A consumer brand sells home appliances and wants a lidar robot vacuum and mop under its own name, made for it under contract. Its customers live in flats with hard floors, rugs, pets and door sills, and want daily cleaning without moving furniture. The robot must find its own way, clean along walls, pick up grit and hair, wipe hard floors in the same pass and stop at stairs. Owners must be able to empty it and clear hair without tools, but must not reach the battery without one. It works indoors, in dust and on wet floors, to IEC 60335-2-2.

It must use the brand's two stations as they are:
- The charging dock gives 19 V through two sprung pins, 77 mm apart, under the front edge.
- The emptying station's nozzle covers an opening 48 × 17.5 mm at the rear, centred 34 mm above the floor. Its two contacts, also 19 V, are 103 mm apart and 60 mm up.

The maker moulds and assembles small appliances. Its moulds take at most four side slides and no collapsing cores, and final assembly is by hand.

| Need | Target or limit |
|---|---|
| Volume | 50,000 a year |
| Rigid body, across | 360 mm at most |
| Height | 110 mm at most |
| Dry mass | 3.3 kg at most |
| Load of dust and water | 0.3 kg |
| Room for dust / water | 250 / 150 ml at least |
| Suction | 3,000 Pa |
| Battery / power in use | 14.4 V / 40 W |
| Run at full power | 45 min at least |
| Travel speed | 0.25 m/s at least |
| Door sills | 15 mm |
| Push that registers as a bump | 5 N at most |
| Push on the nose without damage | 30 N |
| Factory cost | 70 US dollars at most |

## Design

**What sills and full tanks ask of the drive**

At the mass limit and fully loaded, the robot weighs 3.6 kg, or 35 N. With water aboard the tail leans on the mop, so the caster carries next to nothing and the driven wheels may take it all, 17.5 N each. A 66 mm wheel meets a 15 mm sill 27.7 mm ahead of its axle (√(33² − 18²)), so lifting 17.5 N over it takes 0.48 N m per wheel. That is the drive's worst case. The other cases are a snagged brush, 30 N on the nose, and a container that comes and goes daily while staying airtight.

**A round body with a drawer at the tail**

A square front would reach corners better. At 360 mm wide, though, its corners stand 255 mm from the turning centre, so it sweeps a 509 mm circle and cannot turn beside a wall. A round body turns in its own outline. I make it 320 mm wide and 321 mm long.

The wheels stand on the centre line, 210 mm apart, with a caster 116 mm ahead. The roller lies between the wheels. Dust and water share one container that slides out at the rear, where the emptying station needs its port. Lifting it out through the deck would need a lid about as wide as the container, one more large moulding that the cost aim does not allow.

**Keeping the tyres on the floor**

The belly clears the floor by 12 mm, so a narrow 15 mm sill can lift it, and wheels on fixed axles would then hang. Each wheel therefore sits on an arm 54.9 mm long that drops 27°, or 25 mm. A 13.6 N spring pulls 28.2 mm above the pivot and gives 13.6 × 28.2 / 54.9 = 7 N at the tyre. That is less than the wheel carries, so the arm rests on its upper stop in normal running.

The arm is also the gearbox. Three stages (40, 45 and 50 teeth, each driven by 12) give 52:1. The motor stalls at 0.018 N m and 1.2 A. Limited to 1 A, and at 75% efficiency, it gives 0.59 N m against the 0.48 needed. The last mesh then carries 0.59 / 0.020 = 30 N, and its 12-tooth pinion sees 30 / (5 × 0.8 × 0.3) = 25 MPa, which acetal stands, as it yields at about 65. The tyre overhangs its 688 bearing by 7.5 mm. With the far journal 14.5 mm away, the 17.5 N of weight puts about 27 N on the bearing, little against its static rating of about 600 N.

Arms and hoods are glass-filled PA6, because the springs pull on them for years.

**Lifting hair and moving air**

The roller is 136 mm long, with rubber blades and bristle strips twisted to bring dirt to a 50 mm throat. Its housing pivots 48 mm ahead of the roller and floats 5 mm up and 1 mm down. A fixed throat would leak as it moves, so the housing's face is an arc about that pivot and slides on a thin silicone skirt. An 8:1 train gives about 0.17 N m at the 2.5 A limit, against 0.05 in use.

Air passes through the bin, up through an 88 × 46 mm filter, along a flat duct to the blower and out at the left side. The 50 mm impeller at 26,000 rpm has a tip speed of 68 m/s. Then ρu² is about 5,500 Pa, of which a small blower delivers a little over half: the 3,000 Pa asked.

**Reaching the wall with one brush**

A round body leaves corners dirty. A brush of 80 mm radius at the front right reaches 48 mm past the rim on the diagonal. A second one would add a motor and four gears for a strip the next lane covers, so cost settles on one.

Its 43:1 train gives about 0.2 N m with the current held to 0.53 A. The last pinion then sees 19 / (3 × 0.5 × 0.3) = 42 MPa, still below yield; repeated snags are to be tested, and the current cut further if teeth crack. At the motor's full 1.5 A stall it would see nearly three times that and strip, so the limit is part of the gearbox.

Hair winds round the hub, and a screw there would send the owner for a tool. The hub therefore snaps onto its square shaft. Two PA6 fingers, 3 mm wide, 1.2 mm thick and 5.4 mm long up to the barb, sit in notches in the shaft and bend 0.33 mm to leave them. At 1,100 MPa that takes 3 N each. Over ramps of 45° with a friction of 0.3, the hub lets go at about 2 × 3 × 1.3 / 0.7 = 11 N, which a hand can pull.

**Seeing over the deck**

The lidar must look over an 81 mm crown. Its beam leaves at 84.5 mm, through a slot in a fixed cap that ends at 97 mm. A bare spinning head would see all round, but low furniture could stop it. The cap's three posts cost 23° of view. A small motor turns the head through a round belt, about 7:1.

**Feeling a bump on the nose or a flank**

The bumper is guided at its nose only, so a push on a flank swings it onto that side's switch. A steel leaf 0.4 × 5 mm, free over 32 mm each side, gives 0.46 N/mm an arm. Its 3° preset makes that 1.5 N at rest. I estimate 3.5 N at the switch point.

**A mop without a motor**

Spinning pads need a drive. A flat pad on a clip-on carrier needs none, and a small pump meters its water, so cost again decides. A forked gutter gives the four drip holes equal paths. The pad is 0.5 mm thicker than its room, so it presses on the floor.

**Mouldings for 50,000 a year**

This volume pays for steel moulds. Chassis, shell and bumper are PC-ABS with 3 mm skins. No mould may need more than four side slides or a collapsing core, which a count for each must show before steel is cut. Hooks on the mop carrier, roller guard and side brush stand over windows, so plain blades in the mould form them.

Gears are moulded. In the wheel and roller trains acetal runs against PA6 in grease, with the middle gears on steel pins. One pinion serves both wheel motors and the brush motor. Bin, tank and tank cover are polycarbonate, so that tank and cover can be welded. Gaskets are cut from foam sheet, and charging contacts are stamped brass, nickel plated.

Motors, blower, pump, battery, range finder, sensors and bearings are bought. Brushed motors drive the wheels, roller, side brush and lidar, which keeps cost down.

**Power and leads**

Four 18650 cells give 14.4 V × 2.6 Ah = 37 Wh. A 4 A fuse covers the 2.8 A drawn in use. The dock pads and rear contacts each feed the charger through their own diode. Leads to the deck lie in loops, so the top can be held 120 mm clear while they are plugged in. Leads to the arms and roller housing have slack for the movement.

**Building it and opening it again**

Pads, sensors, pump and caster go into the chassis first, then the roller unit, brush drive, blower and main board. The bumper hangs on next. The container slides in, the finished top is lowered, and four screws from below hold it. Wheel modules enter from below on three screws each, followed by the battery, roller, guard, side brush and mop.

A wheel module or the battery can therefore be changed without opening the top. The roller's guard unlatches, and its end cap and the side brush pull off by hand.

**Check against the brief**

| Target | Verdict |
|---|---|
| Across, 360 mm | Met: 321 mm |
| Height, 110 mm | Met: 97 mm |
| Dry mass, 3.3 kg | Met: 2.9 kg |
| 0.3 kg load | To be tested; with water aboard the mop must be on, as it supports the tail |
| 250 / 150 ml | About 300 / 190 ml estimated; to be tested |
| 3,000 Pa | The blower's rating; at the mouth, to be tested |
| 14.4 V / 40 W | Voltage met; 2.8 A × 14.4 V = 40 W, to be tested |
| 45 min at full power | 37 Wh / 40 W = 56 min nominal; to be tested |
| 0.25 m/s | Met: 0.29 m/s at 85 rpm |
| 15 mm sills | To be tested: the wheels' torque suffices, but grip and the ride of caster, belly, guard and mop are unproven. A square edge asks for a friction of 27.7 / 18 = 1.5, more than rubber usually gives, so the tread's blocks must catch it or the wheels must grow |
| Bump at 5 N | 3.5 N estimated at the bumper, to be tested; missed at the turret |
| 30 N on the nose | To be tested |
| Both stations | Contacts and port placed to suit; docking to be tested |
| Stop at stairs | Three sensors look down, at the nose and at each side, 35 mm ahead of the axles; to be tested |
| Find its way, clean along walls, pick up grit and hair, wipe in the same pass | Served by lidar, wall sensor, side brush, roller and mop; to be tested |
| Emptied and hair cleared without tools | Met for the container, the roller and the side brush, whose hub pulls off at about 11 N; its hold against a snag is to be tested |
| Battery behind a tool | Met: four screws |
| IEC 60335-2-2 | To be tested |
| 50,000 a year | Served by steel moulds; the pace of hand assembly is to be tested |
| 70 dollars | Not costed; parts, moulding and assembly must be priced before release. Served by the rear drawer, brushed motors, one side brush, the shared pinion and the passive mop |

Weak spots, all still open:
- The mop does not lift, so it must come off for rugs. A lift would need a drive: will the buyer accept a separate run for rugs, with the mop off and the tank empty?
- The turret has no collision switch, so furniture between 81 and 97 mm high can catch it unfelt. Its cap must ride on a switch that trips at 5 N or less, which costs a lead and some play round the cap. Still to be worked out is how the cap, which is screwed to the lidar's base, can give way to a push from any side and yet bear a hand from above. The model below doesn't have this yet, and the moulds wait for it.
- On a sill that lifts the belly, a fully dropped tyre presses with only about 4 N. Its pull must be worked out against the belly's drag, and the arm springs strengthened if it falls short.
- The duct's bore is under 9 mm high and costs some airflow. The loss must be set against the blower's curve, and the bore enlarged if too little suction is left.

design.py (build123d, millimetres) builds the pieces and their assembly, and ends with product, the parts list, where each made piece names the folder of its shop programs. Its other words: bodies: what moves as one, the first standing still; joins: how the copies of a body hold; joints: a tree, each at 0 in the pose drawn; stops: copies that meet at the end of a range; couples: gears, screws, belts and cables; followers: pushed along until they touch; rolls: how it runs on the floor; springs: their two ends; cables: drawn only; order: each copy with the way it comes from, and how far; show: about six seconds of the product at work; along: threaded on before the wire is fixed; bends: pressed aside as the other moves; limbs: a latch, tab or flap that bends as part of its piece; carries: the load of its use; yearly: how many are made in a year; spec: the ratings, loads, sizes and flows of such a product; drives: what moves each axis; tools: tool points with their payload. Part 1 of 4:

FILE: design.py
"""Round lidar robot vacuum and mop. It drives toward -y; its left is +x."""

import functools
import math

from build123d import *


SIDES = (1, -1)  # left and right

# Mouldings
SKIN, WALL = 3, 2  # walls of the large and of the small ones
DRAFT = 0.7
PLAY = 0.2
SMALL, SMALL_PILOT, SMALL_CLEAR, SMALL_COARSE = 2.2, 1.8, 2.5, 2.7  # thread-forming screw 2.2
LARGE, LARGE_PILOT, LARGE_CLEAR = 2.9, 2.3, 3.2  # thread-forming screw 2.9
PIN_D, PIN_BORE, PIN_SEAT = 2, 2.1, 1.97  # ISO 2338 gear pins, each pressed into its case and steadied by its lid
LEAD_IN = 0.3
GATE_ROOM, GEAR_GATE_R = 0.5, 4.2  # the relief over a neighbour's gate vestige, and where that runs round on a gear
SHUT_OFF = 4  # the lean of an edge along which the mould's halves shut on each other
SEAT_LAND = 2.9  # the part of a bearing's seat that has no draft

# Body: heights above the floor
BELLY, NOSE, LEDGE, SKIRT = 12, 16, 19, 22
FLOOR, COAMING = BELLY + SKIN, LEDGE + SKIN
DECK, TROUGH, RIM, CROWN, HEIGHT = 73.5, 76.5, 80, 81, 97
SKIRT_R, LEAN = 158.6, 2.5  # the side wall's radius at its foot, and its lean
BELLY_R, CREASE_R, NOSE_SPAN = 139, 97, 45
RING_R, RING_TOP = 147, DECK - 0.2  # the wall behind the bumper
DECK_R, PLATE_R, PLATE_UNDER = 138.5, 145, 77.8
SEAM_Y, SEAM_SLOPE, SEAM_GAP = 1, 0.43, 5  # slanted gap between bumper and shell
SHELL_POSTS = [(59, -112), (-59, -112), (122, 56), (-122, 56)]
POST_TOP, RIB_TOP = 64, 38
RIBS = [((13, -60), (63, -60)), ((13, -73), (56, -108)), ((21, -106), (27, -129)), ((22.5, -121), (55, -121)), ((50, -60), (50, -30)), ((20, -60), (20, -19)), ((-22.5, -121), (-55, -121)), ((-60, -49.5), (-66, -49.5))]
PLATE_SCREWS = [(0, -120), (100, -85), (-108, -78), (90, 85), (-90, 85), (0, 122), (-10, 30)]
CUP_FLOOR = 71.2
VENT_ANGLE, VENT_TOP, VENT_PITCH, VENT_H, VENT_HALF, VENT_STEP, VENT_WEB = 115, 65, 5.9, 2.7, 37, 2.2, 3
VENT_BREAKS = [(-18, 9, 28), (-2, 23), (-12, 14, 29), (0, 22), (-14, 12), (-6, 15)]
REAR_WINDOW, REAR_EYE = (-23, 23, 68.5, 72), 148

# Bumper
BUMPER_Y, BUMPER_TRAVEL, BUMPER_SWING, BUMPER_EASED = -2.5, 4, 1.1, 0.8  # as it swings about its nose, the far hook draws the nose in
BUMPER_AT = (0, BUMPER_Y)
BAND_H, BAND_T, BAND_SPAN = 7, 1.5, 91.5
STRIP_R, STRIP_SCREW_R, STRIP_ANGLES = 144, 152.5, (-83.5, -53.5, -28.5, -9.5, 9.5, 28.5, 53.5, 83.5)
BOSS_TOP, STRIP_PLAYS = 30, (0.45, 0.3, 0.2, 0, 0, 0.2, 0.3, 0.45)  # the strip's holes grow into slots toward its ends
PANE_T, PANE_GAP = 1.3, 0.5
FRONT_PANE = [(-27.5, 36), (27.5, 36), (27.5, 65.5), (-27.5, 65.5)]
SIDE_PANE = [(0, 35.5), (95.5, 35.5), (107, 64), (13, 64)]  # ahead of the bumper's centre, height
LEAF_T, LEAF_HALF, LEAF_H, LEAF_TAB, LEAF_FOOT, LEAF_Y, LEAF_Z, LEAF_BEND = 0.4, 55, 5, 21, 9.5, -147.2, 40, 1.6
LEAF_ROOT, LEAF_SET = 23, 3  # from here each arm is set forward by this angle, and the bumper holds it straight
LEAF_SCREWS = [(15.5, -141.5), (-15.5, -141.5)]
BUMP_ANGLE, BUMP_R, BUMP_Z, BUMP_STOPS, NOSE_GAP = 44, 146.5, 62, (19, 48.6), 23  # the switches look out aslant
STRIP_SEAT = NOSE + 1.8
SWITCH_L, SWITCH_H, SWITCH_T, SWITCH_PITCH, SWITCH_PLUNGER, SWITCH_HINGE = 12.8, 6.5, 5.8, 6.5, -1.5, (-5.4, 5.3)
KEEPER_W, KEEPER_L, KEEPER_GAP = 1.6, 5, 0.5  # the rib over each switch, which keeps it on its pegs
CLIFF_R, CLIFF_ANGLES, CLIFF_L, CLIFF_W, CLIFF_TOP = 145.5, (0, 76, -76), 20, 7, 30
WALL_SENSOR_Z, WALL_SENSOR_L = 46, 24

# Underside
DOME, DOME_R, DOME_Z = (87, -86), 24, 11.2
PAD, PAD_L, PAD_W, PAD_T, PAD_TAB = (38.5, -115), 18.5, 13, 0.5, 5
CASTER, CASTER_WELL, CASTER_ROOF, CASTER_BOSS = (0, -116), 43, 32, 49
FINGER_L, BEAD_D, SLIT_W = 12, 4.4, 1.2  # the fingers that hold the caster's stem
CASTER_TRAIL, CASTER_D, CASTER_W, CASTER_POSE, STEM_D, AXLE_D, AXLE_L = 6, 20, 17, 180, 5, 2.5, 24
HATCH_T = 2.4
PACK, PACK_L, PACK_W, PACK_Z = (-23.5, -56.5), 69, 37, BELLY + HATCH_T + 0.7  # four 18650 cells
PACK_PLUG, PLUG_ROOF, PLUG_SIZE = (-50, -32.5), 42, (12, 5, 15)  # beside the pack, under the same cover
HATCH = [(16, -90), (16, -20), (-62, -20), (-62, -70), (-38, -90)]
HATCH_SCREWS = [(7, -84), (-35, -84), (4, -27), (-52, -27)]
MODULE_SEAM = [(64.5, -74.5), (64.5, -46, 6), (72, -31, 3)]

# Drive wheels; an arm's own z runs outboard from its floor, its x from the pivot to the axle
WHEEL_D, TYRE_W, TYRE_T, TREAD_H, BLOCKS, TRACK = 66, 17, 3.5, 2, 16, 210
AXLE_Z, ARM_X, ARM_DROP = WHEEL_D / 2, 115, 27
SHIFT, BACKLASH, PINION_W = 0.3, 0.15, 3.6  # profile shift and backlash in modules, a pinion's width
WHEEL_STAGES = [(0.5, 12, 40), (0.6, 12, 45), (0.8, 12, 50)]  # module, pinion, wheel
CASE_T, ARM_DEPTH, GEAR_Z = 1.8, 11.3, 2.1
SLEEVE_R, SLEEVE_SMALL_R, SLEEVE_STEP, SLEEVE_L = 16, 14.6, 19, 31
PIN_BOSS, PIN_BOSS_H = 4.6, 2.2  # round a gear pin's foot, inside its gear
HORN_L, HORN_W, HORN_ROOT, HORN_T, FINGER_T, HOOK_R, HOOK_D = 39.5, 7, 18, 4.4, 2, 29, 3
SPRING_X, ANCHOR_Y, ARM_SPRING_D, ARM_SPRING_WIRE = 123.5, 14, 7, 0.9
HOOD_X, HOOD_OUT, HOOD_REAR, HOOD_ROOF, TUNNEL_X, TUNNEL_HALF, TUNNEL_ROOF = 93, 132.7, 37, 68.5, 74, 18.6, 50
MODULE_SCREWS, MODULE_SEAT, EAR_D = [(69.5, -65), (108.5, -79), (122, 42)], COAMING + CASE_T, 9.6  # each module comes out from below
PLATE_JOINS, HOOD_NOTCH_Z, PIVOT_SCREW = [(78.4, -40.5), (128.5, 32.3)], COAMING + 7.5, (77, -24)
CRADLES = [(108, SLEEVE_R), (87, SLEEVE_SMALL_R)]
DROP_SWITCH, DROP_PRESSED = (111.5, -27.5, 62.5), 5.7
CAN_D, CAN_L, CAN_BOSS, CAN_SCREW = 24.4, 30.8, 7, 8.5  # 370 motor
MOTOR_GRIP = 2.3  # an M2.5 x 5 enters its can by 2.7 of the 3 allowed

# Main roller
ROLLER_Y, ROLLER_D, ROLLER_HALF, CORE_D, SLEEVE_T, BLADES, TWIST = 20, 37, 68, 17, 2, 3, 35
ROLLER_Z, HOUSING_R = ROLLER_D / 2, 19.8
FLOAT_Y, FLOAT, SINK, STUB_D, STUB_X = -28, 6, 1.2, 5, 64
FLOAT_STOP = (23, ROLLER_Y - 4.5)
HOUSING_ENDS, HOUSING_FOOT = (-70, 75.5), 6
OPENING_X, OPENING_Y, OPENING_TOP, BRIDGE = 87.5, (-6.5, 62), NOSE + 0.4, 22
THROAT_HALF, THROAT_Z = 25, (26, 38.3)
SHIELD_R, SHIELD_HALF, SHIELD_Z = 72, 28.6, (15.5, 49.6)  # the face round the throat is an arc about the housing's pivot
SEAL_HALF, SEAL_Z, SEAL_WALL, SEAL_SKIRT, SEAL_SQUEEZE = 26.8, (23.8, 46.8), 1.2, 0.5, 0.2
ROLLER_STAGES = [(0.6, 12, 24), (0.6, 24, 36), (0.6, 12, 32)]
DRIVE_ANGLE, DRIVE_DEPTH, DRIVE_SQUARE, CAP_W = 124, 12.3, 6.5, 16
DRIVE_PIN_ROOM, DRIVE_PIN_CAP = 3.2, 1.2  # the lid's blind holes, which shut the pins in, and their floors
BRISTLE_FOOT, BRISTLE_NECK, BRISTLE_RIB = (4, 1.2), 2.2, (6.6, 2.6)  # width and height
GUARD_Z, GUARD_HALF, MOUTH_HALF, MOUTH_Y, LATCH_X = 4, 86, 69, (2, 38), 45

# Side brush
BRUSH, BRUSH_R, BRUSH_POSE, HUB_D, HUB_Z, HUB_ARM, HUB_DROOP = (-92, -92), 80, 180 - 3 * 360 / 42, 20, (7.6, 10.8, 16), 25, 8
BRUSH_STAGES = [(0.5, 12, 42)] * 3
BRUSH_CASE_Z, BRUSH_LID_Z, BRUSH_LEVEL, BRUSH_SQUARE = 22, 34, 3.3, 5.4
SNAP_ROOT, SNAP_HALF, SNAP_R, SNAP_Z = 8.8, 1.5, 2.35, 14.2  # the hub's two fingers: their foot, half their width, and where their barbs' crests lie
BRUSH_EARS = [(-80, -108.5), (-67, -75.5), (-35, -97)]
BRUSH_REST = (-44, -96)

# Lidar and keys
LIDAR, TURRET_R, WELL_R, SLOT_Z, TURRET_POST, DISC_R = (0, -61), 33.3, 36.5, (80.7, 88.5), 4.5, 29
HEAD_R, HEAD_Z, HEAD_POSE, EYE_X, EYE_Z = 29, (77, 92.5), -60, 16.5, 84.5
BASE_Z, BEARING_Z, BELT_Z, BELT_D, PULLEYS, LIDAR_MOTOR = 64, 67.5, 71.8, 1.5, (52, 7.5), 44
TURRET_SCREW_R, HEAD_SCREW_R, LIDAR_SCREW_R, LIDAR_SCREW_ANGLES = 38, 21, 46, (35, -35, 105, -105)
FINDER_PEGS = [(15, -2.5), (-15, -2.5)]
POD, POD_L, POD_W, KEY_TOP, LAMP_PITCH = (-79.5, -65), 43, 19.4, 80.7, 5.2
KEY_X, KEY_Y, KEY_TRAVEL, KEY_BOARD_Z, BOARD_T = 9.5, -4.8, 0.25, 68.6, 1.6
KEY_BOARD_SCREWS = [(-15, 15), (15, 15)]
KEY_FLANGE, KEY_STOP = (PLATE_UNDER - 1.5, PLATE_UNDER - 0.5), TROUGH - 0.9  # free above and below

# Board, fan, pump, speaker
BOARD_Z = 55.4
BOARD = [(-70, -45), (-70, -76), (-34, -76), (-34, -135), (34, -135), (50, -122), (50, -96), (88, -96), (88, -68), (70, -68), (70, -45)]
BOARD_SCREWS = [(-66, -49.5), (50, -52), (82, -90), (27, -129), (-27, -129)]
SOCKETS = {  # x and y of each mouth, and the angle at which it looks out; None looks up
    "battery": (-54.2, -45, 180), "right sensors": (-39.6, -45, 180), "roller": (-28, -45, 180), "pump and speaker": (-17.9, -45, 180),
    "lidar motor": (-6, -45, 180), "rear": (7.5, -45, 180), "fan": (21.6, -45, 180), "rear receiver": (33.5, -45, 180), "keys": (-52, -66, None), "lidar": (44, -84, None),
    "left wheel": (70, -60, 90), "left drop": (70, -49.8, 90), "left sensors": (88, -76, 90), "left bumper": (73.3, -96, 0), "dock": (64.5, -96, 0),
    "right wheel": (-70, -61.7, -90), "right drop": (-70, -71.7, -90), "brush": (-34, -110, -90), "right bumper": (-34, -118, -90), "front cliff": (0, -135, 0),
}
FAN, FAN_R, FAN_Z, FAN_EYE, FAN_OFFSET, FAN_NOSE, FAN_AIM = (54, -14), 29, (58.5, 72), 22, 22, 31, 45
FAN_EAR_R, FAN_EAR_ANGLE, IMPELLER_D = 34, 8, 50
DUCT_X, DUCT_Z, DUCT_END, DUCT_WALL, EXHAUST_W, EXHAUST_L = (31.5, 68.5), (46, 57), -29, 1.2, 14, 76
PUMP, PUMP_SIZE, NOZZLE, WATER_PORT = (-103, 59), (15, 12, 32), (-96, 43), (-50, 52)
TUBE_D, SPIGOT_D, NOZZLE_SEAT, NOZZLE_TOP = 3, 2.4, 19, 24  # silicone tube 2 x 3
SPEAKER_ANGLE, SPEAKER_R, SPEAKER_Z, HALL = -120, 147, 46, (103, 50)
MUFFLER_ANGLE, MUFFLER_R, MUFFLER_Z = 118, 150, (21, 68)

# Container and mop
BAY_Y, BAY_FLAT, BAY_HALF, BAY_TOP, BAY_OPENING = 49, 69, 114, 65.5, (-92, 92, 74, 175)
BIN_Y, BIN_Z, BIN_TOP, TANK_Z, COVER_Z, COVER_TOP, TUB_WALL = 51, 21, 44.7, 46, 62.6, 65, 2.3
INLET_Z, GASKET_W = (26.5, 41.5), 2.4
PORT, LIP_HALF, LIP_Z = (-24, 24, 25, 42.5), 33, 15
LATCH_HALF, LATCH_Y, LATCH_FOOT, LATCH_TRAVEL = 14.3, (142, 155.5), 50.8, 2.6
LATCH_SHOULDER, LATCH_CLEAR, LATCH_RAMP, LATCH_BACK = 152.7, 0.05, 16, 149.5  # the gaskets press the barb against the shell
TRIM_X, TRIM_Z, CONTACT_X, CONTACT_L, CONTACT_H, CONTACT_Z = (15.5, 66), (56, 65), 51.5, 20, 4.5, 60.5
FILTER, FILTER_FOOT, FILTER_TOP, PLENUM = (-14, 74, 76, 122), 32, 43, (28, 70, 112)
GUIDE_X, GUIDE_DEPTH, GUIDE_Y = 40, 1.2, (57, 146)
GALLERY, LEAD_HOLE = [(17, 146.8), (58, 135.5), (61, 141.5), (40, 149), (17, 153.2)], (22, 149)
FILL, SCOOP, POGO = (-80, 95), (-68, 116), (-8, 8, 55, 61)
CATCH_X, CATCH_Y, CATCH_Z = 110.3, (96.5, 104.5), (32, 35.5)  # the tank's catches, outside the bin's gasket
MOP_R, MOP_HALF, MOP_Y, MOP_NOTCH, MOP_T, CARRIER_TOP, CARRIER_GAPS = 157, 124, 33, (88, 63), 4, 18.2, (42, 77)
CLIP_X, CLIP_Y, MOP_PEGS = 51.5, 143.5, [(70, 105), (-70, 105)]
CLIPS = [(s * x, y, way, width) for s in SIDES for x, y, way, width in ((CLIP_X, CLIP_Y, 1, 4), (81, 79.5, -1, 12))]
MOP_RESTS = [(s * x, y) for s in SIDES for x, y in ((22, 142), (62, 78))]
HOOK_TAPES, TAPE_SIZE = [(0, 76), (0, 138), (105, 62), (-105, 62), (60, 117), (-60, 117)], (24, 16, 0.8)


def tan(angle):
    return math.tan(math.radians(angle))


def polar(radius, angle, centre=(0, 0)):
    """The point at an angle counted from straight ahead toward the robot's left."""
    return centre[0] + radius * math.sin(math.radians(angle)), centre[1] - radius * math.cos(math.radians(angle))


def facing(angle, centre=(0, 0)):
    """The upright plane through centre that looks out at that angle."""
    return Plane((*centre, 0), polar(1, angle + 90) + (0,), polar(1, angle) + (0,))


def both(x, y):
    return [(x, y), (-x, y)]


def side_r(z):
    return SKIRT_R - (z - SKIRT) * tan(LEAN)


def seam_y(z):
    return SEAM_Y + (RIM - z) * SEAM_SLOPE


def shafts(stages):
    """The shafts' distances from the motor's, along a straight gear train."""
    places = [0]
    for module, pinion, wheel in stages:
        places.append(places[-1] + module * (pinion + wheel) / 2)
    return places


ARM_SHAFTS, DRIVE_SHAFTS, BRUSH_SHAFTS = shafts(WHEEL_STAGES), shafts(ROLLER_STAGES), shafts(BRUSH_STAGES)
ARM_L = ARM_SHAFTS[-1]
ARM_HULL = [(0, 12.5), (17, 18), (ARM_L, 23.5)]
ARM_SCREWS = [(17, 15), (17, -15), (ARM_L + 24.5, 0)]
ARM_PINS, ARM_PIN_Z = [(x, 0) for x in ARM_SHAFTS[1:3]], 0.8
DRIVE_PINS, DRIVE_PIN_Z = [(x, 0) for x in DRIVE_SHAFTS[1:3]], (1, -1)
ARM_HOOK = polar(HOOK_R, 180 + ARM_DROP / 2)
HOOD_WEBS = list(zip(MODULE_SCREWS, [(TUNNEL_X, MODULE_SCREWS[0][1]), (MODULE_SCREWS[1][0], -TUNNEL_HALF - ARM_L), (MODULE_SCREWS[2][0], HOOD_REAR)]))  # from each ear to its wall
DRIVE_HULL = [(0, 15), (DRIVE_SHAFTS[2], 14), (DRIVE_SHAFTS[3], 12.3)]
DRIVE_LID_SCREWS = [(3, 16), (3, -16), (19, 16)]
DRIVE_SCREWS = [(16, 7.5), (16, -7.5)]
BRUSH_MOTOR = (BRUSH[0] + BRUSH_SHAFTS[-1], BRUSH[1])
FAN_EARS = [polar(FAN_EAR_R, FAN_EAR_ANGLE + a, FAN) for a in (90, 270)]
LIDAR_SCREWS = [polar(LIDAR_SCREW_R, a) for a in LIDAR_SCREW_ANGLES]
TURRET_SCREWS = [polar(TURRET_SCREW_R, a) for a in (0, 120, 240)]
HEAD_SCREWS = [polar(HEAD_SCREW_R, a) for a in (0, 120, 240)]
STRIP_SCREWS = [polar(STRIP_SCREW_R, a, BUMPER_AT) for a in STRIP_ANGLES]
DRIVE_PLANE = Plane((HOUSING_ENDS[0] - WALL, ROLLER_Y, ROLLER_Z), (0, -math.cos(math.radians(DRIVE_ANGLE)), -math.sin(math.radians(DRIVE_ANGLE))), (-1, 0, 0))
DRIVE_AT = DRIVE_PLANE.location * Pos(-DRIVE_SHAFTS[-1], 0, 0)


# Sketches


def filled(wire):
    """The face inside a wire, looking up."""
    face = Face(wire)
    return face if face.normal_at().Z > 0 else Face(Wire([edge.reversed() for edge in wire.order_edges()[::-1]]))


def outline(points, radius=0):
    """A polygon; a third number in a point is that corner's own radius."""
    clockwise = sum((b[0] - a[0]) * (b[1] + a[1]) for a, b in zip(points, [*points[1:], points[0]])) > 0
    face = Face(Wire.make_polygon([p[:2] for p in points[:: -1 if clockwise else 1]]))
    for p in points:
        if r := (p[2] if len(p) > 2 else radius):
            face = face.fillet_2d(r, [face.vertices().sort_by_distance((*p[:2], 0))[0]])
    return face


def rect(x0, x1, y0, y1, radius=0):
    return outline([(x0, y0), (x1, y0), (x1, y1), (x0, y1)], radius)


def centred(at, length, width, radius=0):
    return rect(at[0] - length / 2, at[0] + length / 2, at[1] - width / 2, at[1] + width / 2, radius)


def disc(d, at=(0, 0)):
    return Face(Wire.make_circle(d / 2, Plane((*at[:2], 0))))


def discs(d, places):
    return [disc(d, at) for at in places]


def hull(circles):
    """The outline stretched round circles (x, radius) that lie along the x axis."""
    turns = [math.acos((r0 - r1) / (x1 - x0)) for (x0, r0), (x1, r1) in zip(circles, circles[1:])]
    on = lambda c, t: (c[0] + c[1] * math.cos(t), c[1] * math.sin(t))
    edges = [Edge.make_three_point_arc(*(on(c, t) for t in (turn, tip, -turn))) for c, turn, tip in ((circles[0], turns[0], math.pi), (circles[-1], turns[-1], 0))]
    for s in SIDES:
        edges += [Edge.make_line(on(a, s * t), on(b, s * t)) for a, b, t in zip(circles, circles[1:], turns)]
        edges += [Edge.make_three_point_arc(*(on(c, s * t) for t in (t0, (t0 + t1) / 2, t1))) for c, t0, t1 in zip(circles[1:], turns, turns[1:])]
    return filled(Wire.combine(edges)[0])


def slot(a, b, width):
    """A round-ended bar between two centres."""
    return Pos(*a) * Rot(0, 0, math.degrees(math.atan2(b[1] - a[1], b[0] - a[0]))) * hull([(0, width / 2), (math.dist(a, b), width / 2)])


def long_hole(d, at, toward, play):
    """A hole drawn out by play each way, along the line toward another point; without play it is round."""
    step = (Vector(toward) - Vector(at)).normalized() * play
    return slot(*([*Vector(at) + step * s][:2] for s in SIDES), d) if play else disc(d, at)


def grown(face, by):
    return filled(face.outer_wire().offset_2d(by, kind=Kind.INTERSECTION))


def eased(face, radius):
    """The outline with its outer corners rounded."""
    return filled(grown(face, -radius).outer_wire().offset_2d(radius))


def common(a, b):
    return filled((a & b).faces()[0].outer_wire())


def polygon(sides, across):
    """A regular polygon by its width across flats, with a corner on the x axis."""
    return outline([polar(across / 2 / math.cos(math.pi / sides), 90 + k * 360 / sides) for k in range(sides)])


def teeth(module, count, shift, gap=False):
    """An involute gear of 20 degrees: a tooth points to +x, or else a gap to -x."""
    pressure, pitch = math.radians(20), module * count / 2
    base, root, tip = pitch * math.cos(pressure), pitch + (shift - 1.25) * module, pitch + (shift + 0.95) * module
    involute = lambda a: math.tan(a) - a
    half = lambda r: (math.pi / 2 + 2 * shift * math.tan(pressure) - BACKLASH / 2) / count + involute(pressure) - involute(math.acos(min(base / r, 1)))
    radii = [root, max((2 * root + 3 * tip) / 5, base), tip]
    edges = []
    for k in range(count):
        middle = 2 * math.pi * k / count + (math.pi + math.pi / count if gap else 0)
        on = lambda r, s, step=0: (r * math.cos(middle + step + s * half(r)), r * math.sin(middle + step + s * half(r)))
        edges += [Edge.make_three_point_arc(*(on(r, -1) for r in radii)), Edge.make_line(on(tip, -1), on(tip, 1))]
        edges += [Edge.make_three_point_arc(*(on(r, 1) for r in radii[::-1])), Edge.make_line(on(root, 1), on(root, -1, 2 * math.pi / count))]
    return Face(Wire(edges))


# Features: each adds to, or cuts from, the part that is being built


def pad(sketch, start, end, draft=DRAFT, on=Plane.XY, mode=Mode.ADD):
    """Extrudes from one height to another, narrowing by the draft."""
    faces = sketch if isinstance(sketch, list) else [sketch]
    extrude([on.offset(start) * face for face in faces], end - start, taper=draft, mode=mode)


def pocket(sketch, start, end, draft=DRAFT, on=Plane.XY):
    pad(sketch, start, end, draft, on, Mode.SUBTRACT)


def hollow(sketch, start, end, radius, draft=DRAFT, on=Plane.XY):
    """A pocket whose floor meets its walls in a radius."""
    with BuildPart() as room:
        pad(sketch, start, end, draft, on)
        fillet(edges_at(room, end, on), radius)
    add(room.part, mode=Mode.SUBTRACT)


def edges_at(part, height, on=Plane.XY):
    """The edges that lie level at that height."""
    return part.edges().filter_by(lambda edge: all(abs(on.to_local_coords(edge @ t).Z - height) < 1e-4 for t in (0, 0.5, 1)))


def keep(sketch, start, end, draft=0, on=Plane.XY):
    pad(sketch, start, end, draft, on, Mode.INTERSECT)


def pad_y(sketch, start, end, draft=DRAFT, mode=Mode.ADD):
    pad(sketch, -start, -end, draft, Plane.XZ, mode)


def pocket_y(sketch, start, end, draft=DRAFT):
    pad_y(sketch, start, end, draft, Mode.SUBTRACT)


def turned(profile, at=(0, 0), span=(150, 510), mode=Mode.ADD):
    """Revolves a profile of (radius, height) about an upright axis, from one angle to another."""
    face = facing(span[0] - 90, at) * outline(profile)
    revolve(face, Axis((*at, 0), (0, 0, 1)), span[1] - span[0], mode=mode)


def bosses(places, d, start, end, pilot=SMALL_PILOT, depth=6.5):
    """Screw bosses, d across at their free end."""
    pad(discs(d + 2 * abs(end - start) * tan(DRAFT), places), start, end)
    pocket(discs(pilot, places), end, end - math.copysign(depth, end - start), 0.5)


def lead_in(d, places, mouth, inward, on=Plane.XY):
    """Chamfers the mouths of holes, which run on up (inward 1) or down (-1)."""
    pocket(discs(d + 2 * LEAD_IN, places), mouth, mouth + inward * LEAD_IN, 45, on)


def pilot_lip(room, gap, face):
    """A tapered lip under both ends of a lid, which finds its case's room before the pins reach their holes."""
    with BuildPart() as lip:
        pad(grown(room, -0.05), face, face - 2, 8)
        pocket(grown(room, -1.25), face, face - 2, 0)
        pocket(rect(*gap, -200, 200), face, face - 2, 0)
    return lip.part


def ring(bore, outside, width):
    with BuildPart() as part:
        pad(disc(outside), 0, width, 0)
        pocket(disc(bore), 0, width, 0)
    return part.part


def other_hand(piece, about=Plane.YZ):
    with BuildPart() as part:
        add(piece)
        mirror(about=about, mode=Mode.REPLACE)
    return part.part


# Chassis


def dome_profile(inset):
    return [(0, DOME_Z + inset), (DOME_R - 5 - inset / 2, DOME_Z + inset, 7 - inset), (DOME_R - inset, LEDGE + inset), (0, LEDGE + inset)]


@functools.cache
def belly(inset):
    """All that lies above the belly's outer face, or above a face that much further in."""
    low, ledge, top, seam = BELLY + inset, LEDGE + inset, RIM + inset, behind_seam(SEAM_GAP + inset)
    front, rear = RING_R + 0.2 - inset / 15 if inset < SKIN else 170, SKIRT_R + 1 + inset
    with BuildPart() as part:
        turned([(0, low), (BELLY_R - inset, low), (BELLY_R + 2 - inset, ledge, 0 if inset else SKIN / 2), (front, ledge), (front, top), (0, top)], span=(180, 540))
        pocket(seam, -180, 180, 0, Plane.YZ)
        turned([(CREASE_R - inset / 4, low), (CREASE_R + 9 - inset / 4, NOSE + inset), (170, NOSE + inset), (170, 0), (CREASE_R - inset / 4, 0)], span=(-NOSE_SPAN - inset / 2, NOSE_SPAN + inset / 2), mode=Mode.SUBTRACT)
        for at in both(*DOME):
            turned(dome_profile(inset), at)
        with BuildPart():  # behind the bumper the belly runs out to the side wall
            turned([(0, low), (146 - inset / 2, low), (SKIRT_R - 1.6 * inset, SKIRT), (rear, SKIRT), (rear, top), (0, top)], span=(0, 360))
            keep(seam, -180, 180, 0, Plane.YZ)
    return part.part


HOOD_CORNER = [(ARM_X + 4, -ARM_L - TUNNEL_HALF - 1), (129.5, -70.3), (HOOD_OUT, -64)]


def handed(s, points):
    return [(s * x, *rest) for x, *rest in points]


def module_plan(s, out=0):
    """The plate under a wheel module, with the ears for its screws."""
    (_, _), (x1, y1), (x2, y2) = MODULE_SCREWS
    ear, front, side = EAR_D / 2, HOOD_CORNER[0][1], MODULE_SEAM[-1][1]
    rear_ear = [(x2 - ear, HOOD_REAR), (x2 - ear, y2 + ear, 4), (x2 + ear, y2 + ear, 4), (x2 + ear, HOOD_REAR)]
    front_ear = [(x1 + ear, front), (x1 + ear, y1 - ear, 4), (x1 - ear, y1 - ear, 4), (x1 - ear, front)]
    plan = outline(handed(s, [(MODULE_SEAM[0][0], front, 4), *MODULE_SEAM[1:], (HOOD_X, side), (HOOD_X, HOOD_REAR), *rear_ear, (HOOD_OUT, HOOD_REAR), *HOOD_CORNER[::-1], *front_ear]))
    return grown(plan, out) if out else plan


def hood_plan(s, inset=0):
    """The tall part of a wheel's hood, and the tunnel over its motor."""
    front, rear = -ARM_L - TUNNEL_HALF, -ARM_L + TUNNEL_HALF
    tall = [(HOOD_X, HOOD_REAR), (HOOD_X, rear - CASE_T), (ARM_X - 3, rear - CASE_T), (ARM_X - 3, front - 1), *HOOD_CORNER, (HOOD_OUT, HOOD_REAR)]
    tunnel = [(TUNNEL_X, front), (ARM_X + 2, front), (ARM_X + 2, rear), (TUNNEL_X, rear)]
    plans = [outline([(s * x, y) for x, y in points]) for points in (tall, tunnel)]
    return [grown(p, -inset) for p in plans] if inset else plans


def bay_plan(out=0):
    slant = BAY_Y + BAY_HALF - BAY_FLAT
    plan = outline([(-BAY_FLAT, BAY_Y), (BAY_FLAT, BAY_Y), (BAY_HALF, slant), (BAY_HALF, 175), (-BAY_HALF, 175), (-BAY_HALF, slant)])
    return grown(plan, out) if out else plan


def cliff_plans(length, width):
    return [Rot(0, 0, a) * centred((0, -CLIFF_R), length, width) for a in CLIFF_ANGLES]


def pad_slots():
    return [centred((x + s * (PAD_L - PAD_T) / 2, y), 1.2, PAD_TAB + 0.2) for x, y in both(*PAD) for s in SIDES]


def seal_window(out=0):
    return rect(-SEAL_HALF - out, SEAL_HALF + out, SEAL_Z[0] - out, SEAL_Z[1] + out, 3 + out)


def bay_windows():
    return [seal_window(), disc(7, WATER_PORT), rect(*POGO)]


def module_screws():
    return [at for s in SIDES for at in handed(s, MODULE_SCREWS)]


def wheel_opening(s):
    inner, outer = HOOD_X + CASE_T + 0.1, HOOD_OUT - WALL
    return outline(handed(s, [(inner, 35), (inner, -39.6), (ARM_X - 1, -39.6), (ARM_X - 1, -64), (outer - 2, -64), (outer, -58), (outer, 29), (123, 29), (123, 35)]))


def bay_walls():
    with BuildPart() as walls:
        pad(bay_plan(3.2), BELLY, DECK, 0.6)
        pocket(bay_plan(0.7), RIM, BELLY, 0.6)
        pocket(rect(-170, 170, 98, 190), RIM, BELLY, 0.6)
        pocket_y(bay_windows(), BAY_Y + 1, BAY_Y - 4, 0)
        pocket_y(seal_window(1.3), BAY_Y + 1, SEAL_FLANGE - SEAL_LIP, 0)
        pocket(rect(DUCT_X[0] - 0.5, DUCT_X[1] + 0.5, BAY_Y - 4, BAY_Y + 2), RIM, DUCT_Z[0])
        pocket(rect(10, 16, BAY_Y - 4, BAY_Y + 2), RIM, DECK - 4)  # the rear receiver's lead
        pad([rect(s * 95, s * 97, 80, 108) for s in SIDES] + [rect(s * 49, s * 51, 63, 73) for s in SIDES], BELLY, BIN_Z - 0.1)  # the container's rails
        pad(centred(PUMP, PUMP_SIZE[0] + 3.4, PUMP_SIZE[1] + 3.4, 1.5), BELLY, 24)
        pocket(centred(PUMP, PUMP_SIZE[0] + 0.4, PUMP_SIZE[1] + 0.4), 24, FLOOR, 0.5)
        pad(centred(HALL, 15, 11), BELLY, FLOOR + 2.8, 0)
        pocket(centred(HALL, 11.92, 7.92), FLOOR + 2.8, FLOOR, 0)  # grips the Hall switch
        pad(disc(5.6, NOZZLE), BELLY, NOZZLE_TOP)
    return walls.part


def front_wall():
    with BuildPart() as wall:
        turned([(RING_R - 5, FLOOR), (RING_R, FLOOR), (RING_R - 0.7, RING_TOP), (RING_R - 2.5, RING_TOP), (RING_R - 3.1, COAMING, SKIN / 2), (RING_R - 5, COAMING)], span=(-103, 103))
        pocket(rect(-170, 170, 27, 60), RIM, BELLY, 0.6)
        pocket([hood_corner(s, 25, 14) for s in SIDES], RIM, COAMING, 0.6)  # room for the hoods' corners
        pocket(rect(-NOSE_GAP, NOSE_GAP, -152, -140), RIM, LEAF_Z)  # its edges guide the bumper's nose
        bosses(LEAF_SCREWS, 4.6, BELLY, LEAF_Z, depth=7.5)
        pocket(Rot(0, 0, CLIFF_ANGLES[2]) * centred((0, -CLIFF_R), WALL_SENSOR_L + 0.7, 8), RIM, WALL_SENSOR_Z, 0.6)
        pad(Rot(0, 0, MUFFLER_ANGLE) * rect(-18, 18, -MUFFLER_R - 2.4, -MUFFLER_R + 0.1), BELLY, MUFFLER_Z[0] + 11, 0.6)
        pad(Rot(0, 0, SPEAKER_ANGLE) * rect(-16, 16, -SPEAKER_R - 2.2, -SPEAKER_R + 0.35), BELLY, SPEAKER_Z + 10, 0.6)
        pocket(outline([(-11.5, SPEAKER_Z - 11.5, 11), (11.5, SPEAKER_Z - 11.5, 11), (12, RIM), (-12, RIM)]), SPEAKER_R - 1, SPEAKER_R + 3, 0, facing(SPEAKER_ANGLE))
    return wall.part


def wheel_seat(s):
    """The roof of the recess that takes a wheel module, and the cradle of the roller's pivot."""
    top = MODULE_SEAT + WALL
    with BuildPart() as seat:
        pad(module_plan(s, WALL + 0.4), BELLY, top)
        pad([disc(9.6, (s * PIVOT_SCREW[0], PIVOT_SCREW[1])), centred((s * PIVOT_SCREW[0], PIVOT_SCREW[1] - 4), 7.6, 4)], BELLY, top)
        pad(rect(s * (HOOD_OUT + 1), s * (HOOD_OUT + 4.2), -51, -32), BELLY, top)  # joins it to the cliff sensor's seat
        pad(discs(6.2, handed(s, MODULE_SCREWS)), top - 1, top + 7)
        pad(rect(s * (STUB_X + 0.2), s * (STUB_X + 3.2), FLOAT_Y - 5, FLOAT_Y + 5), BELLY, top)
        pocket(outline([(FLOAT_Y - 2.65, ROLLER_Z - 2.6, 2.5), (FLOAT_Y + 2.65, ROLLER_Z - 2.6, 2.5), (FLOAT_Y + 2.8, top + 1), (FLOAT_Y - 2.8, top + 1)]), s * STUB_X, s * (STUB_X + 3.4), 0, Plane.YZ)
    return seat.part


def switch_posts():
    """A rib on the wall's face for each bumper switch, with two pegs on top."""
    for s in SIDES:
        turn = Rot(0, 0, s * BUMP_ANGLE)
        pad(turn * rect(-6, 6, -BUMP_R - 1.7, -RING_R + 1.5), LEDGE, BUMP_Z, 0.55)
        pocket(turn * rect(-7.5, 7.5, -160, -140), RIM, BUMP_Z)
        pad([turn * disc(2.06, at) for at in both(SWITCH_PITCH / 2, -BUMP_R)], BUMP_Z, BUMP_Z + 2.9, 0)


def plug_room(out=0):
    x, y = PACK_PLUG
    return rect(x - 7.2 - out, x + 26.5 + out, PACK[1] + PACK_W / 2 - 0.5, y + 3 + out)


def posts():
    """What stands on the floor between the walls: battery box, caster well, ribs and bosses."""
    with BuildPart() as inside:
        step, rebate, box = BELLY + HATCH_T + WALL, grown(outline(HATCH, 4), WALL - 0.1), centred(PACK, PACK_L + 6.4, PACK_W + 6.4, 4)
        with BuildPart() as root:  # the battery's box stands in a radius
            pad(grown(box, 2), BELLY, step, 0)
            pad(box, BELLY, step + WALL)
            fillet(edges_at(root, step).filter_by(lambda edge: box.is_inside([*edge @ 0.5][:2])), WALL / 2)
            keep(rebate, BELLY, RIM, DRAFT)
        pad(rebate, BELLY, step)
        pad(box, BELLY, PACK_Z + PACK_W + WALL)
        pad(disc(CASTER_WELL + 2 * SKIN, CASTER), BELLY, CASTER_ROOF + SKIN)
        pad(plug_room(WALL + 0.4), BELLY, PLUG_ROOF + WALL)
        pad(disc(STEM_D + 2 * SKIN, CASTER), CASTER_ROOF, CASTER_BOSS - FINGER_L)
        pad(disc(STEM_D + 2.9, CASTER), CASTER_BOSS - FINGER_L, CASTER_BOSS)
        pocket([centred(CASTER, 10, SLIT_W)], CASTER_BOSS, CASTER_BOSS - FINGER_L)
        pocket([centred(CASTER, SLIT_W, 10)], CASTER_BOSS, CASTER_BOSS - FINGER_L)
        turned([(0, CASTER_BOSS - 0.6), (BEAD_D / 2, CASTER_BOSS - 0.6), (BEAD_D / 2 + 0.35, CASTER_BOSS), (0, CASTER_BOSS)], CASTER, mode=Mode.SUBTRACT)  # a pull by hand draws the stem out over this ramp of 30 degrees
        pad([slot(a, b, 2.2) for a, b in RIBS], BELLY, RIB_TOP)
        pad(centred((0, CASTER[1] - CASTER_WELL / 2 - 2.6), 20, 3), BELLY, CLIFF_TOP - 1)
        pad(discs(10.8, SHELL_POSTS), BELLY, POST_TOP)
        pad(disc(9.6, BRUSH_REST), BELLY, BRUSH_CASE_Z)
        pad(discs(5.4, HATCH_SCREWS), BELLY, 22.5)
        pad(rect(40, 55, DUCT_END - 2.6, DUCT_END + 1.4), BELLY, DUCT_Z[0] + 5)  # carries the suction duct
        pocket(rect(39, 56, DUCT_END - 0.1, DUCT_END + 3), DUCT_Z[0] + 6, DUCT_Z[0] + 0.7)
        pad(FAN_AT * centred((FAN_NOSE + EXHAUST_L - 14, FAN_OFFSET + 2), 2.4, EXHAUST_W + 2), BELLY, FAN_Z[0] - 1.1)  # carries the exhaust duct
        pad(rect(-OPENING_X - WALL, OPENING_X + WALL, OPENING_Y[0] - WALL, OPENING_Y[1] + WALL, 3), BELLY, OPENING_TOP)
        bosses(BOARD_SCREWS, 4.6, BELLY, BOARD_Z)
        bosses(FAN_EARS, 4.6, BELLY, FAN_Z[0])
        pad(rect(FAN_EARS[0][0], HOOD_X - 1, FAN_EARS[0][1] - 2.5, FAN_EARS[0][1] + 2.5), BELLY, MODULE_SEAT + WALL)  # ties the fan's post to the wall beside it
        bosses(BRUSH_EARS, 4.8, BELLY, BRUSH_LID_Z - WALL, depth=8)
    return inside.part


def stem_flutes():
    """Four grooves in the caster's bore, whose leaning floors run out into the slits between its fingers."""
    top = CASTER_BOSS - 0.6
    reach = STEM_D / 2 + (top - CASTER_ROOF) * tan(SHUT_OFF)
    with BuildPart() as flutes:
        for turn in (0, 90):
            loft([Pos(*CASTER, z) * Rot(0, 0, turn) * centred((0, 0), 2 * r, SLIT_W + more) for z, r, more in ((CASTER_ROOF, reach, 0.5), (top, STEM_D / 2, 0.15))])
    return flutes.part


def roller_opening():
    return rect(-OPENING_X, OPENING_X, *OPENING_Y, 1.5)


def hood_corner(s, length, width):
    """Where the corner of a wheel module passes the wall behind the bumper."""
    return Rot(0, 0, s * 63.2) * centred((0, -RING_R + 2), length, width)

@functools.cache
def underside():
    """The openings and hollows that are formed from below."""
    with BuildPart() as rooms:
        pad(cliff_plans(CLIFF_L - 2, CLIFF_W - 2), LEDGE - 1, LEDGE + 2, 0)
        pad(rect(*BAY_OPENING, 6), BELLY, SKIRT + 1)  # the bay, open at the rear
        pad(roller_opening(), BELLY, OPENING_TOP)
        pad(grown(roller_opening(), (BELLY - OPENING_TOP) * tan(DRAFT)), OPENING_TOP, BRIDGE, SHUT_OFF)
        for s in SIDES:  # a wheel module's recess, and the opening for its hood
            pad(module_plan(s, 0.35), DOME_Z - 1, MODULE_SEAT, 0.55)
            pad(centred((s * HOOD_OUT, (HOOD_REAR + HOOD_CORNER[-1][1]) / 2), 2 * (0.35 + GATE_ROOM), 4), DOME_Z - 1, MODULE_SEAT, 0.55)  # clears the gates of hood and plate
            for plan in hood_plan(s, -0.2):
                pad(plan, MODULE_SEAT, MODULE_SEAT + WALL, 0)
            pad(hood_corner(s, 13, 8), LEDGE - 1, MODULE_SEAT + WALL, SHUT_OFF)
        pad(disc(10.8, BRUSH), DOME_Z - 1, DOME_Z + SKIN, 0)
        pad(pad_slots(), NOSE, NOSE + SKIN, 0)
        pad(disc(1.6, NOZZLE), BELLY, NOZZLE_SEAT, 0.5)
        pad(grown(outline(HATCH, 4), PLAY), BELLY, BELLY + HATCH_T, 0)
        pad(centred(PACK, PACK_L + 1.6, PACK_W + 1.6, 1), BELLY, PACK_Z + PACK_W)
        pad(plug_room(), BELLY, PLUG_ROOF)
        pad(centred(PACK_PLUG, PLUG_SIZE[0] + 0.2, PLUG_SIZE[1] + 0.2), PLUG_ROOF, PLUG_ROOF + WALL, 0)  # the battery's plug snaps in from above
        pad(discs(SMALL_PILOT, HATCH_SCREWS), BELLY + HATCH_T, 21.2, 0.5)
        well = CASTER_WELL / 2
        turned([(0, BELLY), (well, BELLY), (well - (CASTER_ROOF - BELLY) * tan(DRAFT), CASTER_ROOF, SKIN / 2), (0, CASTER_ROOF)], CASTER)
        bead = CASTER_BOSS - 1.1
        turned([(0, CASTER_ROOF), (STEM_D / 2 + 0.2, CASTER_ROOF), (STEM_D / 2 + 0.06, bead - 0.7), (BEAD_D / 2, bead), (BEAD_D / 2, bead + 0.5), (0, bead + 0.5)], CASTER)
        add(stem_flutes())
        pad(discs(7.4, SHELL_POSTS), BELLY, POST_TOP - WALL)
        pad(discs(LARGE_CLEAR, SHELL_POSTS), POST_TOP - WALL, POST_TOP, 0)
        pad(disc(6.4, BRUSH_REST), BELLY, BRUSH_CASE_Z - WALL)
        pad(discs(LARGE_PILOT, module_screws()), MODULE_SEAT, MODULE_SEAT + 7.5, 0.5)
        pad(discs(6.2, both(*PIVOT_SCREW)), BELLY, MODULE_SEAT - 1)
        pad(discs(LARGE_CLEAR, both(*PIVOT_SCREW)), MODULE_SEAT - 1, MODULE_SEAT + WALL, 0)
    return rooms.part


def make_chassis():
    with BuildPart() as chassis:
        add(belly(0))
        add(belly(SKIN), mode=Mode.SUBTRACT)
        with BuildPart():
            add([front_wall(), bay_walls(), wheel_seat(1), wheel_seat(-1), posts()])
            add(belly(SKIN / 2), mode=Mode.INTERSECT)
        pad(cliff_plans(CLIFF_L + 3.6, CLIFF_W + 3.4), LEDGE, CLIFF_TOP)
        pocket(cliff_plans(CLIFF_L + 1.3, CLIFF_W + 1.3), RIM, LEDGE + 1.2, 0.6)
        pocket(rect(-BAY_HALF, BAY_HALF, 100, 175), BIN_Z - 0.1, SKIRT + 1, 0)
        switch_posts()
        add(underside(), mode=Mode.SUBTRACT)
        pocket(disc(SPIGOT_D - 0.06, NOZZLE), NOZZLE_TOP, NOZZLE_SEAT, 0)  # seat of the hose coupler
        pad(rect(-SEAL_HALF - 6, SEAL_HALF + 6, BAY_Y - 3.1, BAY_Y - 0.9), BRIDGE, NOSE, 0.6)  # a sill under the throat seal
        with BuildSketch(Plane.XY.offset(NOSE)):  # a ridge guards each charging pad
            with Locations(*both(*PAD)):
                RectangleRounded(PAD_L + 8.5, PAD_W + 6.5, 2)
                RectangleRounded(PAD_L + 6, PAD_W + 4, 1, mode=Mode.SUBTRACT)
        extrude(amount=-0.4)
        with BuildPart(mode=Mode.SUBTRACT):
            with Locations((-BRUSH[0], BRUSH[1], DOME_Z - 0.5)):  # the ring where a second brush would sit
                add(ring(HUB_D - 1, HUB_D + 1, 1))
    return chassis.part


def make_battery_cover():
    with BuildPart() as cover:
        pad(outline(HATCH, 4), BELLY, BELLY + HATCH_T, 0)
        pocket(discs(4.6, HATCH_SCREWS), BELLY, BELLY + HATCH_T - 1, 0)
        pocket(discs(SMALL_CLEAR, HATCH_SCREWS), BELLY, BELLY + HATCH_T, 0)
        pocket(centred((PACK[0], PACK[1] + 2), 56, 42, 2), BELLY, BELLY + 0.2, 0)  # the label's recess
    return cover.part


def make_battery_foam():
    with BuildPart() as foam:
        pad(centred((0, 0), PACK_L - 9, PACK_W - 9, 2), 0, 1, 0)
    return foam.part


def make_battery():
    with BuildPart() as pack:
        pad(centred((0, PACK_W / 2), PACK_W, PACK_W, 9), -PACK_L / 2, PACK_L / 2, 0, Plane.YZ)
    return pack.part


def make_battery_plug():
    length, width, height = PLUG_SIZE
    with BuildPart() as plug:
        pad(centred((0, 0), length + 3, width), WALL, WALL + 1, 0)
        pad(centred((0, 0), length, width), WALL, -8, 0)
        pad(centred((0, 0), length - 0.4, width - 0.6), -8, -height, 0)
        for s in SIDES:  # latches
            pad_y(outline([(s * (length / 2 - 0.5), 0), (s * (length / 2 + 0.5), 0), (s * (length / 2 - 0.5), -5)]), -1.5, 1.5, 0)
    return plug.part


PAD_BEND, PAD_FOLD, PAD_TOP = 0.5, 2.5, 2 * PAD_T + SKIN + 0.05


def contact_pad(tip):
    """A plate with a tab at each end; tip is the outline of a tab's upper end."""
    half, outer = PAD_L / 2, PAD_BEND + PAD_T
    tab = [(half, 0, outer), *tip, (half - PAD_T, PAD_T, PAD_BEND)]
    with BuildPart() as contact:
        pad_y(outline(tab + [(-x, *rest) for x, *rest in tab[::-1]]), -PAD_TAB / 2, PAD_TAB / 2, 0)
        pad(centred((0, 0), PAD_L - 2 * outer, PAD_W, 0.8), 0, PAD_T, 0)
    return contact.part


def make_charging_pad():
    half, outer = PAD_L / 2, PAD_BEND + PAD_T
    end = half - outer - PAD_FOLD
    return contact_pad([(half, PAD_TOP, outer), (end, PAD_TOP), (end, PAD_TOP - PAD_T), (half - PAD_T, PAD_TOP - PAD_T, PAD_BEND)])


# Upper shell, top plate and keys


def rim_profile(inner):
    """The side wall, its raised rim, and the trough inside it as far as the radius inner."""
    top = side_r(RIM - 2)
    return [(side_r(SKIRT), SKIRT), (top, RIM - 2), (top - 1.5, RIM), (top - 3.2, RIM), (top - 4.2, TROUGH, 2), (inner, TROUGH), (inner, DECK), (side_r(DECK) - SKIN, DECK, SKIN / 2), (side_r(SKIRT) - SKIN, SKIRT)]


def behind_seam(gap):
    return outline([(seam_y(0) + gap, 0), (200, 0), (200, HEIGHT), (seam_y(HEIGHT) + gap, HEIGHT)])


def vents():
    """The slots as seen from the side."""
    y = lambda along: polar(SKIRT_R - 1, VENT_ANGLE + math.degrees(math.asin(along / SKIRT_R)))[1]
    rows = []
    for row, breaks in enumerate(VENT_BREAKS):
        ends, z = [-VENT_HALF + row * VENT_STEP - VENT_WEB / 2, *breaks, VENT_HALF + VENT_WEB / 2], VENT_TOP - row * VENT_PITCH
        rows += [slot((y(a + (VENT_WEB + VENT_H) / 2), z), (y(b - (VENT_WEB + VENT_H) / 2), z), VENT_H) for a, b in zip(ends, ends[1:])]
    return rows


def layer(outside, inside, at=(0, 0)):
    """Keeps what lies between two depths under the side wall's face."""
    turned([(side_r(z) - depth, z) for z, depth in ((0, outside), (HEIGHT, outside), (HEIGHT, inside), (0, inside))], at, mode=Mode.INTERSECT)


def pod_plan(out=0):
    return slot((-(POD_L - POD_W) / 2, 0), ((POD_L - POD_W) / 2, 0), POD_W + 2 * out)


def key_room():
    return outline([(-23, 0), (-23, -11.4, 10), (23, -11.4, 10), (23, 0)])


def moved(places, by):
    return [(x + by[0], y + by[1]) for x, y in places]


def bay_door():
    return outline([(-BAY_HALF - 0.6, 0), (BAY_HALF + 0.6, 0), (BAY_HALF - 0.1, BAY_TOP, 1.2), (0.1 - BAY_HALF, BAY_TOP, 1.2)])


def rear_opening():
    return rect(-10, 10, REAR_WINDOW[2] + 0.8, REAR_WINDOW[3] - 0.8)


def make_upper_shell():
    with BuildPart() as shell:
        turned(rim_profile(DECK_R - 1), span=(80, 280))
        keep(behind_seam(SEAM_GAP), -170, 170, 0, Plane.YZ)
        pad(disc(2 * DECK_R), DECK, TROUGH, 0)
        pocket_y(bay_door(), 90, 170, 0)
        for s in SIDES:
            pocket(vents(), s * SKIRT_R, s * 116, 0.5, Plane.YZ)
        with BuildPart(mode=Mode.SUBTRACT):
            pad_y(rect(*REAR_WINDOW, 0.8), 140, 170, 0)
            pad_y(rect(-1.5, 1.5, REAR_WINDOW[2], REAR_WINDOW[3] - 0.15 + GATE_ROOM), 140, 170, 0)  # clears the window's gate
            layer(-1, 1)
        pocket_y(rear_opening(), 140, 170, 0)
        # Under the deck
        pad([rect(s * (GUIDE_X - 0.8), s * (GUIDE_X + 0.8), *GUIDE_Y) for s in SIDES], DECK, COVER_TOP - GUIDE_DEPTH + PLAY)  # rails that guide the container and hold it down
        lifted = ROLLER_Z + (ROLLER_Y - FLOAT_Y) * math.sin(math.radians(FLOAT)) + HOUSING_R + WALL
        for size in ((9, WALL), (WALL, 9)):  # a cross that stops the roller's housing as it rises
            pad(centred(FLOAT_STOP, *size), DECK, lifted)
        x, y, z = DROP_SWITCH
        pad([rect(s * x, s * (x + KEEPER_L), y, y + KEEPER_W) for s in SIDES], DECK, z + SWITCH_T + KEEPER_GAP)  # these keep the drop switches on their pegs
        bosses(SHELL_POSTS, 6.2, DECK, POST_TOP, LARGE_PILOT, 10)
        bosses(moved(LIDAR_SCREWS, LIDAR), 4.8, DECK, BASE_Z + WALL)
        bosses(moved(KEY_BOARD_SCREWS, POD), 4.8, DECK, KEY_BOARD_Z + BOARD_T, depth=5.6)
        pad(discs(8.6, PLATE_SCREWS), DECK, CUP_FLOOR - 1.5)
        pocket(discs(5.4, PLATE_SCREWS), TROUGH, CUP_FLOOR)
        pocket(discs(SMALL_CLEAR, PLATE_SCREWS), CUP_FLOOR, CUP_FLOOR - 1.5, 0)
        pocket([slot(at, LIDAR, 5.6) for at in moved(TURRET_SCREWS, LIDAR)], DECK, TROUGH, 0)
        pocket([disc(2 * TURRET_R + 1.4, LIDAR), disc(38, FAN), disc(12, moved([(0, LIDAR_MOTOR)], LIDAR)[0]), Pos(*POD) * pod_plan(-0.5)], DECK, TROUGH, 0)
        pocket(Pos(*POD) * key_room(), TROUGH, KEY_STOP, 0)  # its floor takes a hard push off the switches
    return shell.part


def make_rear_window():
    with BuildPart() as pane:
        pad_y(grown(rect(*REAR_WINDOW, 0.8), -0.15), 140, 170, 0)
        layer(0, 1)
    return pane.part


def make_rear_receiver():
    with BuildPart() as receiver:
        pad(centred((0, 0), 16, 6, 0.5), 0, -5.6, 0)
        pad_y(disc(3.6, (0, -3.7)), 3, 4.6, 0)
    return receiver.part


def make_top_plate():
    edge = CROWN - 0.5
    with BuildPart() as plate:
        with BuildSketch(Plane.XZ):
            with BuildLine():
                TangentArc((0, CROWN), (PLATE_R - 0.5, edge), tangent=(1, 0))
                Polyline((PLATE_R - 0.5, edge), (PLATE_R - 0.1, edge - 0.4), (PLATE_R, TROUGH + 0.4), (PLATE_R - 2, TROUGH + 0.4), (PLATE_R - 2.1, PLATE_UNDER), (0, PLATE_UNDER), (0, CROWN))
            make_face()
        revolve(axis=Axis.Z)
        pad([disc(2 * WELL_R + 3, LIDAR)] + [centred(polar(r, a), 14, 1.2) for r, a in ((70, 150), (70, 210), (122, 90), (122, 270), (75, 270), (100, 40), (100, -35))], PLATE_UNDER, TROUGH, 0)  # rests
        bosses(PLATE_SCREWS, 4.8, PLATE_UNDER, CUP_FLOOR)
        pocket([disc(2 * WELL_R, LIDAR), Pos(*POD) * pod_plan(PLAY)], TROUGH, CROWN + 1, -0.7)
    return plate.part


def make_key_pod():
    with BuildPart() as pod:
        pad(common(pod_plan(), rect(-30, 30, 0.15, 30)), PLATE_UNDER, KEY_TOP)
        pad(pod_plan(3.5), TROUGH, PLATE_UNDER, 0)
        pocket(key_room(), TROUGH, PLATE_UNDER, 0)
        pocket(rect(-15, 15, 1.8, 7.6, 2), TROUGH, KEY_TOP - 1.6, 0)
        pocket(discs(1.6, [(k * LAMP_PITCH, -KEY_Y) for k in (-1, 0, 1)]), TROUGH, KEY_TOP, 0)
    return pod.part


def make_power_key():
    quarter = rect(0.15, 30, -30, -0.15)
    with BuildPart() as key:
        pad(common(pod_plan(), quarter), KEY_FLANGE[1], KEY_TOP)
        pad(common(pod_plan(1.1), quarter), *KEY_FLANGE, 0)
        pad(disc(6.2, (KEY_X, KEY_Y)), KEY_FLANGE[0], KEY_BOARD_Z + BOARD_T + 4, 0.5)
        pocket(disc(3.44, (KEY_X, KEY_Y)), KEY_BOARD_Z, KEY_BOARD_Z + BOARD_T + 5, 0)  # a light grip on the switch's button; the top plate keeps the key in
    return key.part


def make_home_key():
    return other_hand(make_power_key())


KEY_BOARD, KEY_SOCKET = [(-20, -11), (20, -11), (20, 19), (-20, 19)], (0, 19, 180)


def board(points, holes):
    with BuildPart() as part:
        pad(outline(points, 1), 0, BOARD_T, 0)
        pocket(discs(2.4, holes), 0, BOARD_T, 0)
    return part.part


def make_key_board():
    return board(KEY_BOARD, KEY_BOARD_SCREWS)


def make_main_board():
    return board(BOARD, BOARD_SCREWS)


def make_key_switch():
    with BuildPart() as switch:
        pad(centred((0, 0), 6, 6), 0, 3.5, 0)
        pad([centred((0, y), 9, 0.7) for y in (2.25, -2.25)], 0, 0.3, 0)
        pocket(disc(3.6), 3.5, 2.5 - KEY_TRAVEL, 0)
    return switch.part


def make_key_switch_button():
    with BuildPart() as button:
        pad(disc(3.5), 2.5, 5, 0)
    return button.part


# Bumper


def panes():
    """Each window's direction, its outline, and the opening behind it."""
    return [(0, outline(FRONT_PANE, 6.5), rect(-20, 20, 50, 63, 3)), (-90, outline(SIDE_PANE, 4), rect(20, 86, 41, 60, 3))]


def make_bumper():
    with BuildPart() as bumper:
        turned(rim_profile(PLATE_R - 2), BUMPER_AT, (-105, 105))
        pocket(behind_seam(0), -170, 170, 0, Plane.YZ)
        for angle, pane, opening in panes():
            with BuildPart(mode=Mode.SUBTRACT):
                pad(pane, 100, 170, 0, facing(angle, BUMPER_AT))
                layer(-1, PANE_T, BUMPER_AT)
            pocket(opening, 170, 120, 0.5, facing(angle, BUMPER_AT))
        # Inside
        with BuildPart():
            pad([slot(at, polar(SKIRT_R, a, BUMPER_AT), 4.8) for at, a in zip(STRIP_SCREWS, STRIP_ANGLES)], BOSS_TOP, SKIRT)
            pad([Pos(0, -BUMPER_TRAVEL) * Rot(0, 0, s * a) * rect(-0.8, 0.8, -160, -RING_R + 0.7) for a in BUMP_STOPS for s in SIDES], DECK, 66)  # stops
            pad([Rot(0, 0, s * BUMP_ANGLE) * rect(-KEEPER_W / 2, KEEPER_W / 2, -160, -BUMP_R) for s in SIDES], DECK, BUMP_Z + SWITCH_T + KEEPER_GAP)  # these slide over the switches and keep them on their pegs
            layer(1, 30, BUMPER_AT)
        pocket_y(outline([(s * (side_r(z) - SKIN - 0.4), z) for s, z in ((1, BELLY), (1, DECK + 1), (-1, DECK + 1), (-1, BELLY))]), 40, 5, 0.6)  # the ends open toward the rear
        pocket(discs(SMALL_PILOT, STRIP_SCREWS), SKIRT, BOSS_TOP, 0.5)
        for s in SIDES:  # these guide the nose; the ends are free, so that a push on a flank swings it onto that side's switch
            with BuildPart():
                pad(rect(s * (NOSE_GAP - 2.1), s * (NOSE_GAP - 0.3), -160, -141.5), TROUGH, 66)
                layer(1, 30, BUMPER_AT)
        for span in ((12.5, 17), (-17, -12.5)):  # hooks behind the chassis wall
            turned([(RING_R - 4.5, TROUGH), (RING_R, TROUGH), (RING_R, DECK), (RING_R - 2.55, DECK), (RING_R - 2.6, DECK - 3), (RING_R - 4.4, DECK - 3)], span=span)
    return bumper.part


def window(index):
    angle, pane, opening = panes()[index]
    with BuildPart() as part:
        pad(grown(pane, -PANE_GAP), 100, 170, 0, facing(angle))
        layer(0, PANE_T)
    return part.part


def make_front_window():
    return window(0)


def make_side_window():
    return window(1)


def make_bumper_band():
    low, high = SKIRT + 0.3, SKIRT + 0.3 + BAND_H
    with BuildPart() as band:
        turned([(side_r(low), low), (side_r(low) + BAND_T, low, 0.5), (side_r(high) + BAND_T, high, 0.5), (side_r(high), high)], span=(-BAND_SPAN, BAND_SPAN))
    return band.part


def strip_holes(d):
    """The slots point at the nose, from which the strip and the bumper shrink."""
    return [long_hole(d, at, polar(STRIP_SCREW_R, 0, BUMPER_AT), play) for at, play in zip(STRIP_SCREWS, STRIP_PLAYS)]
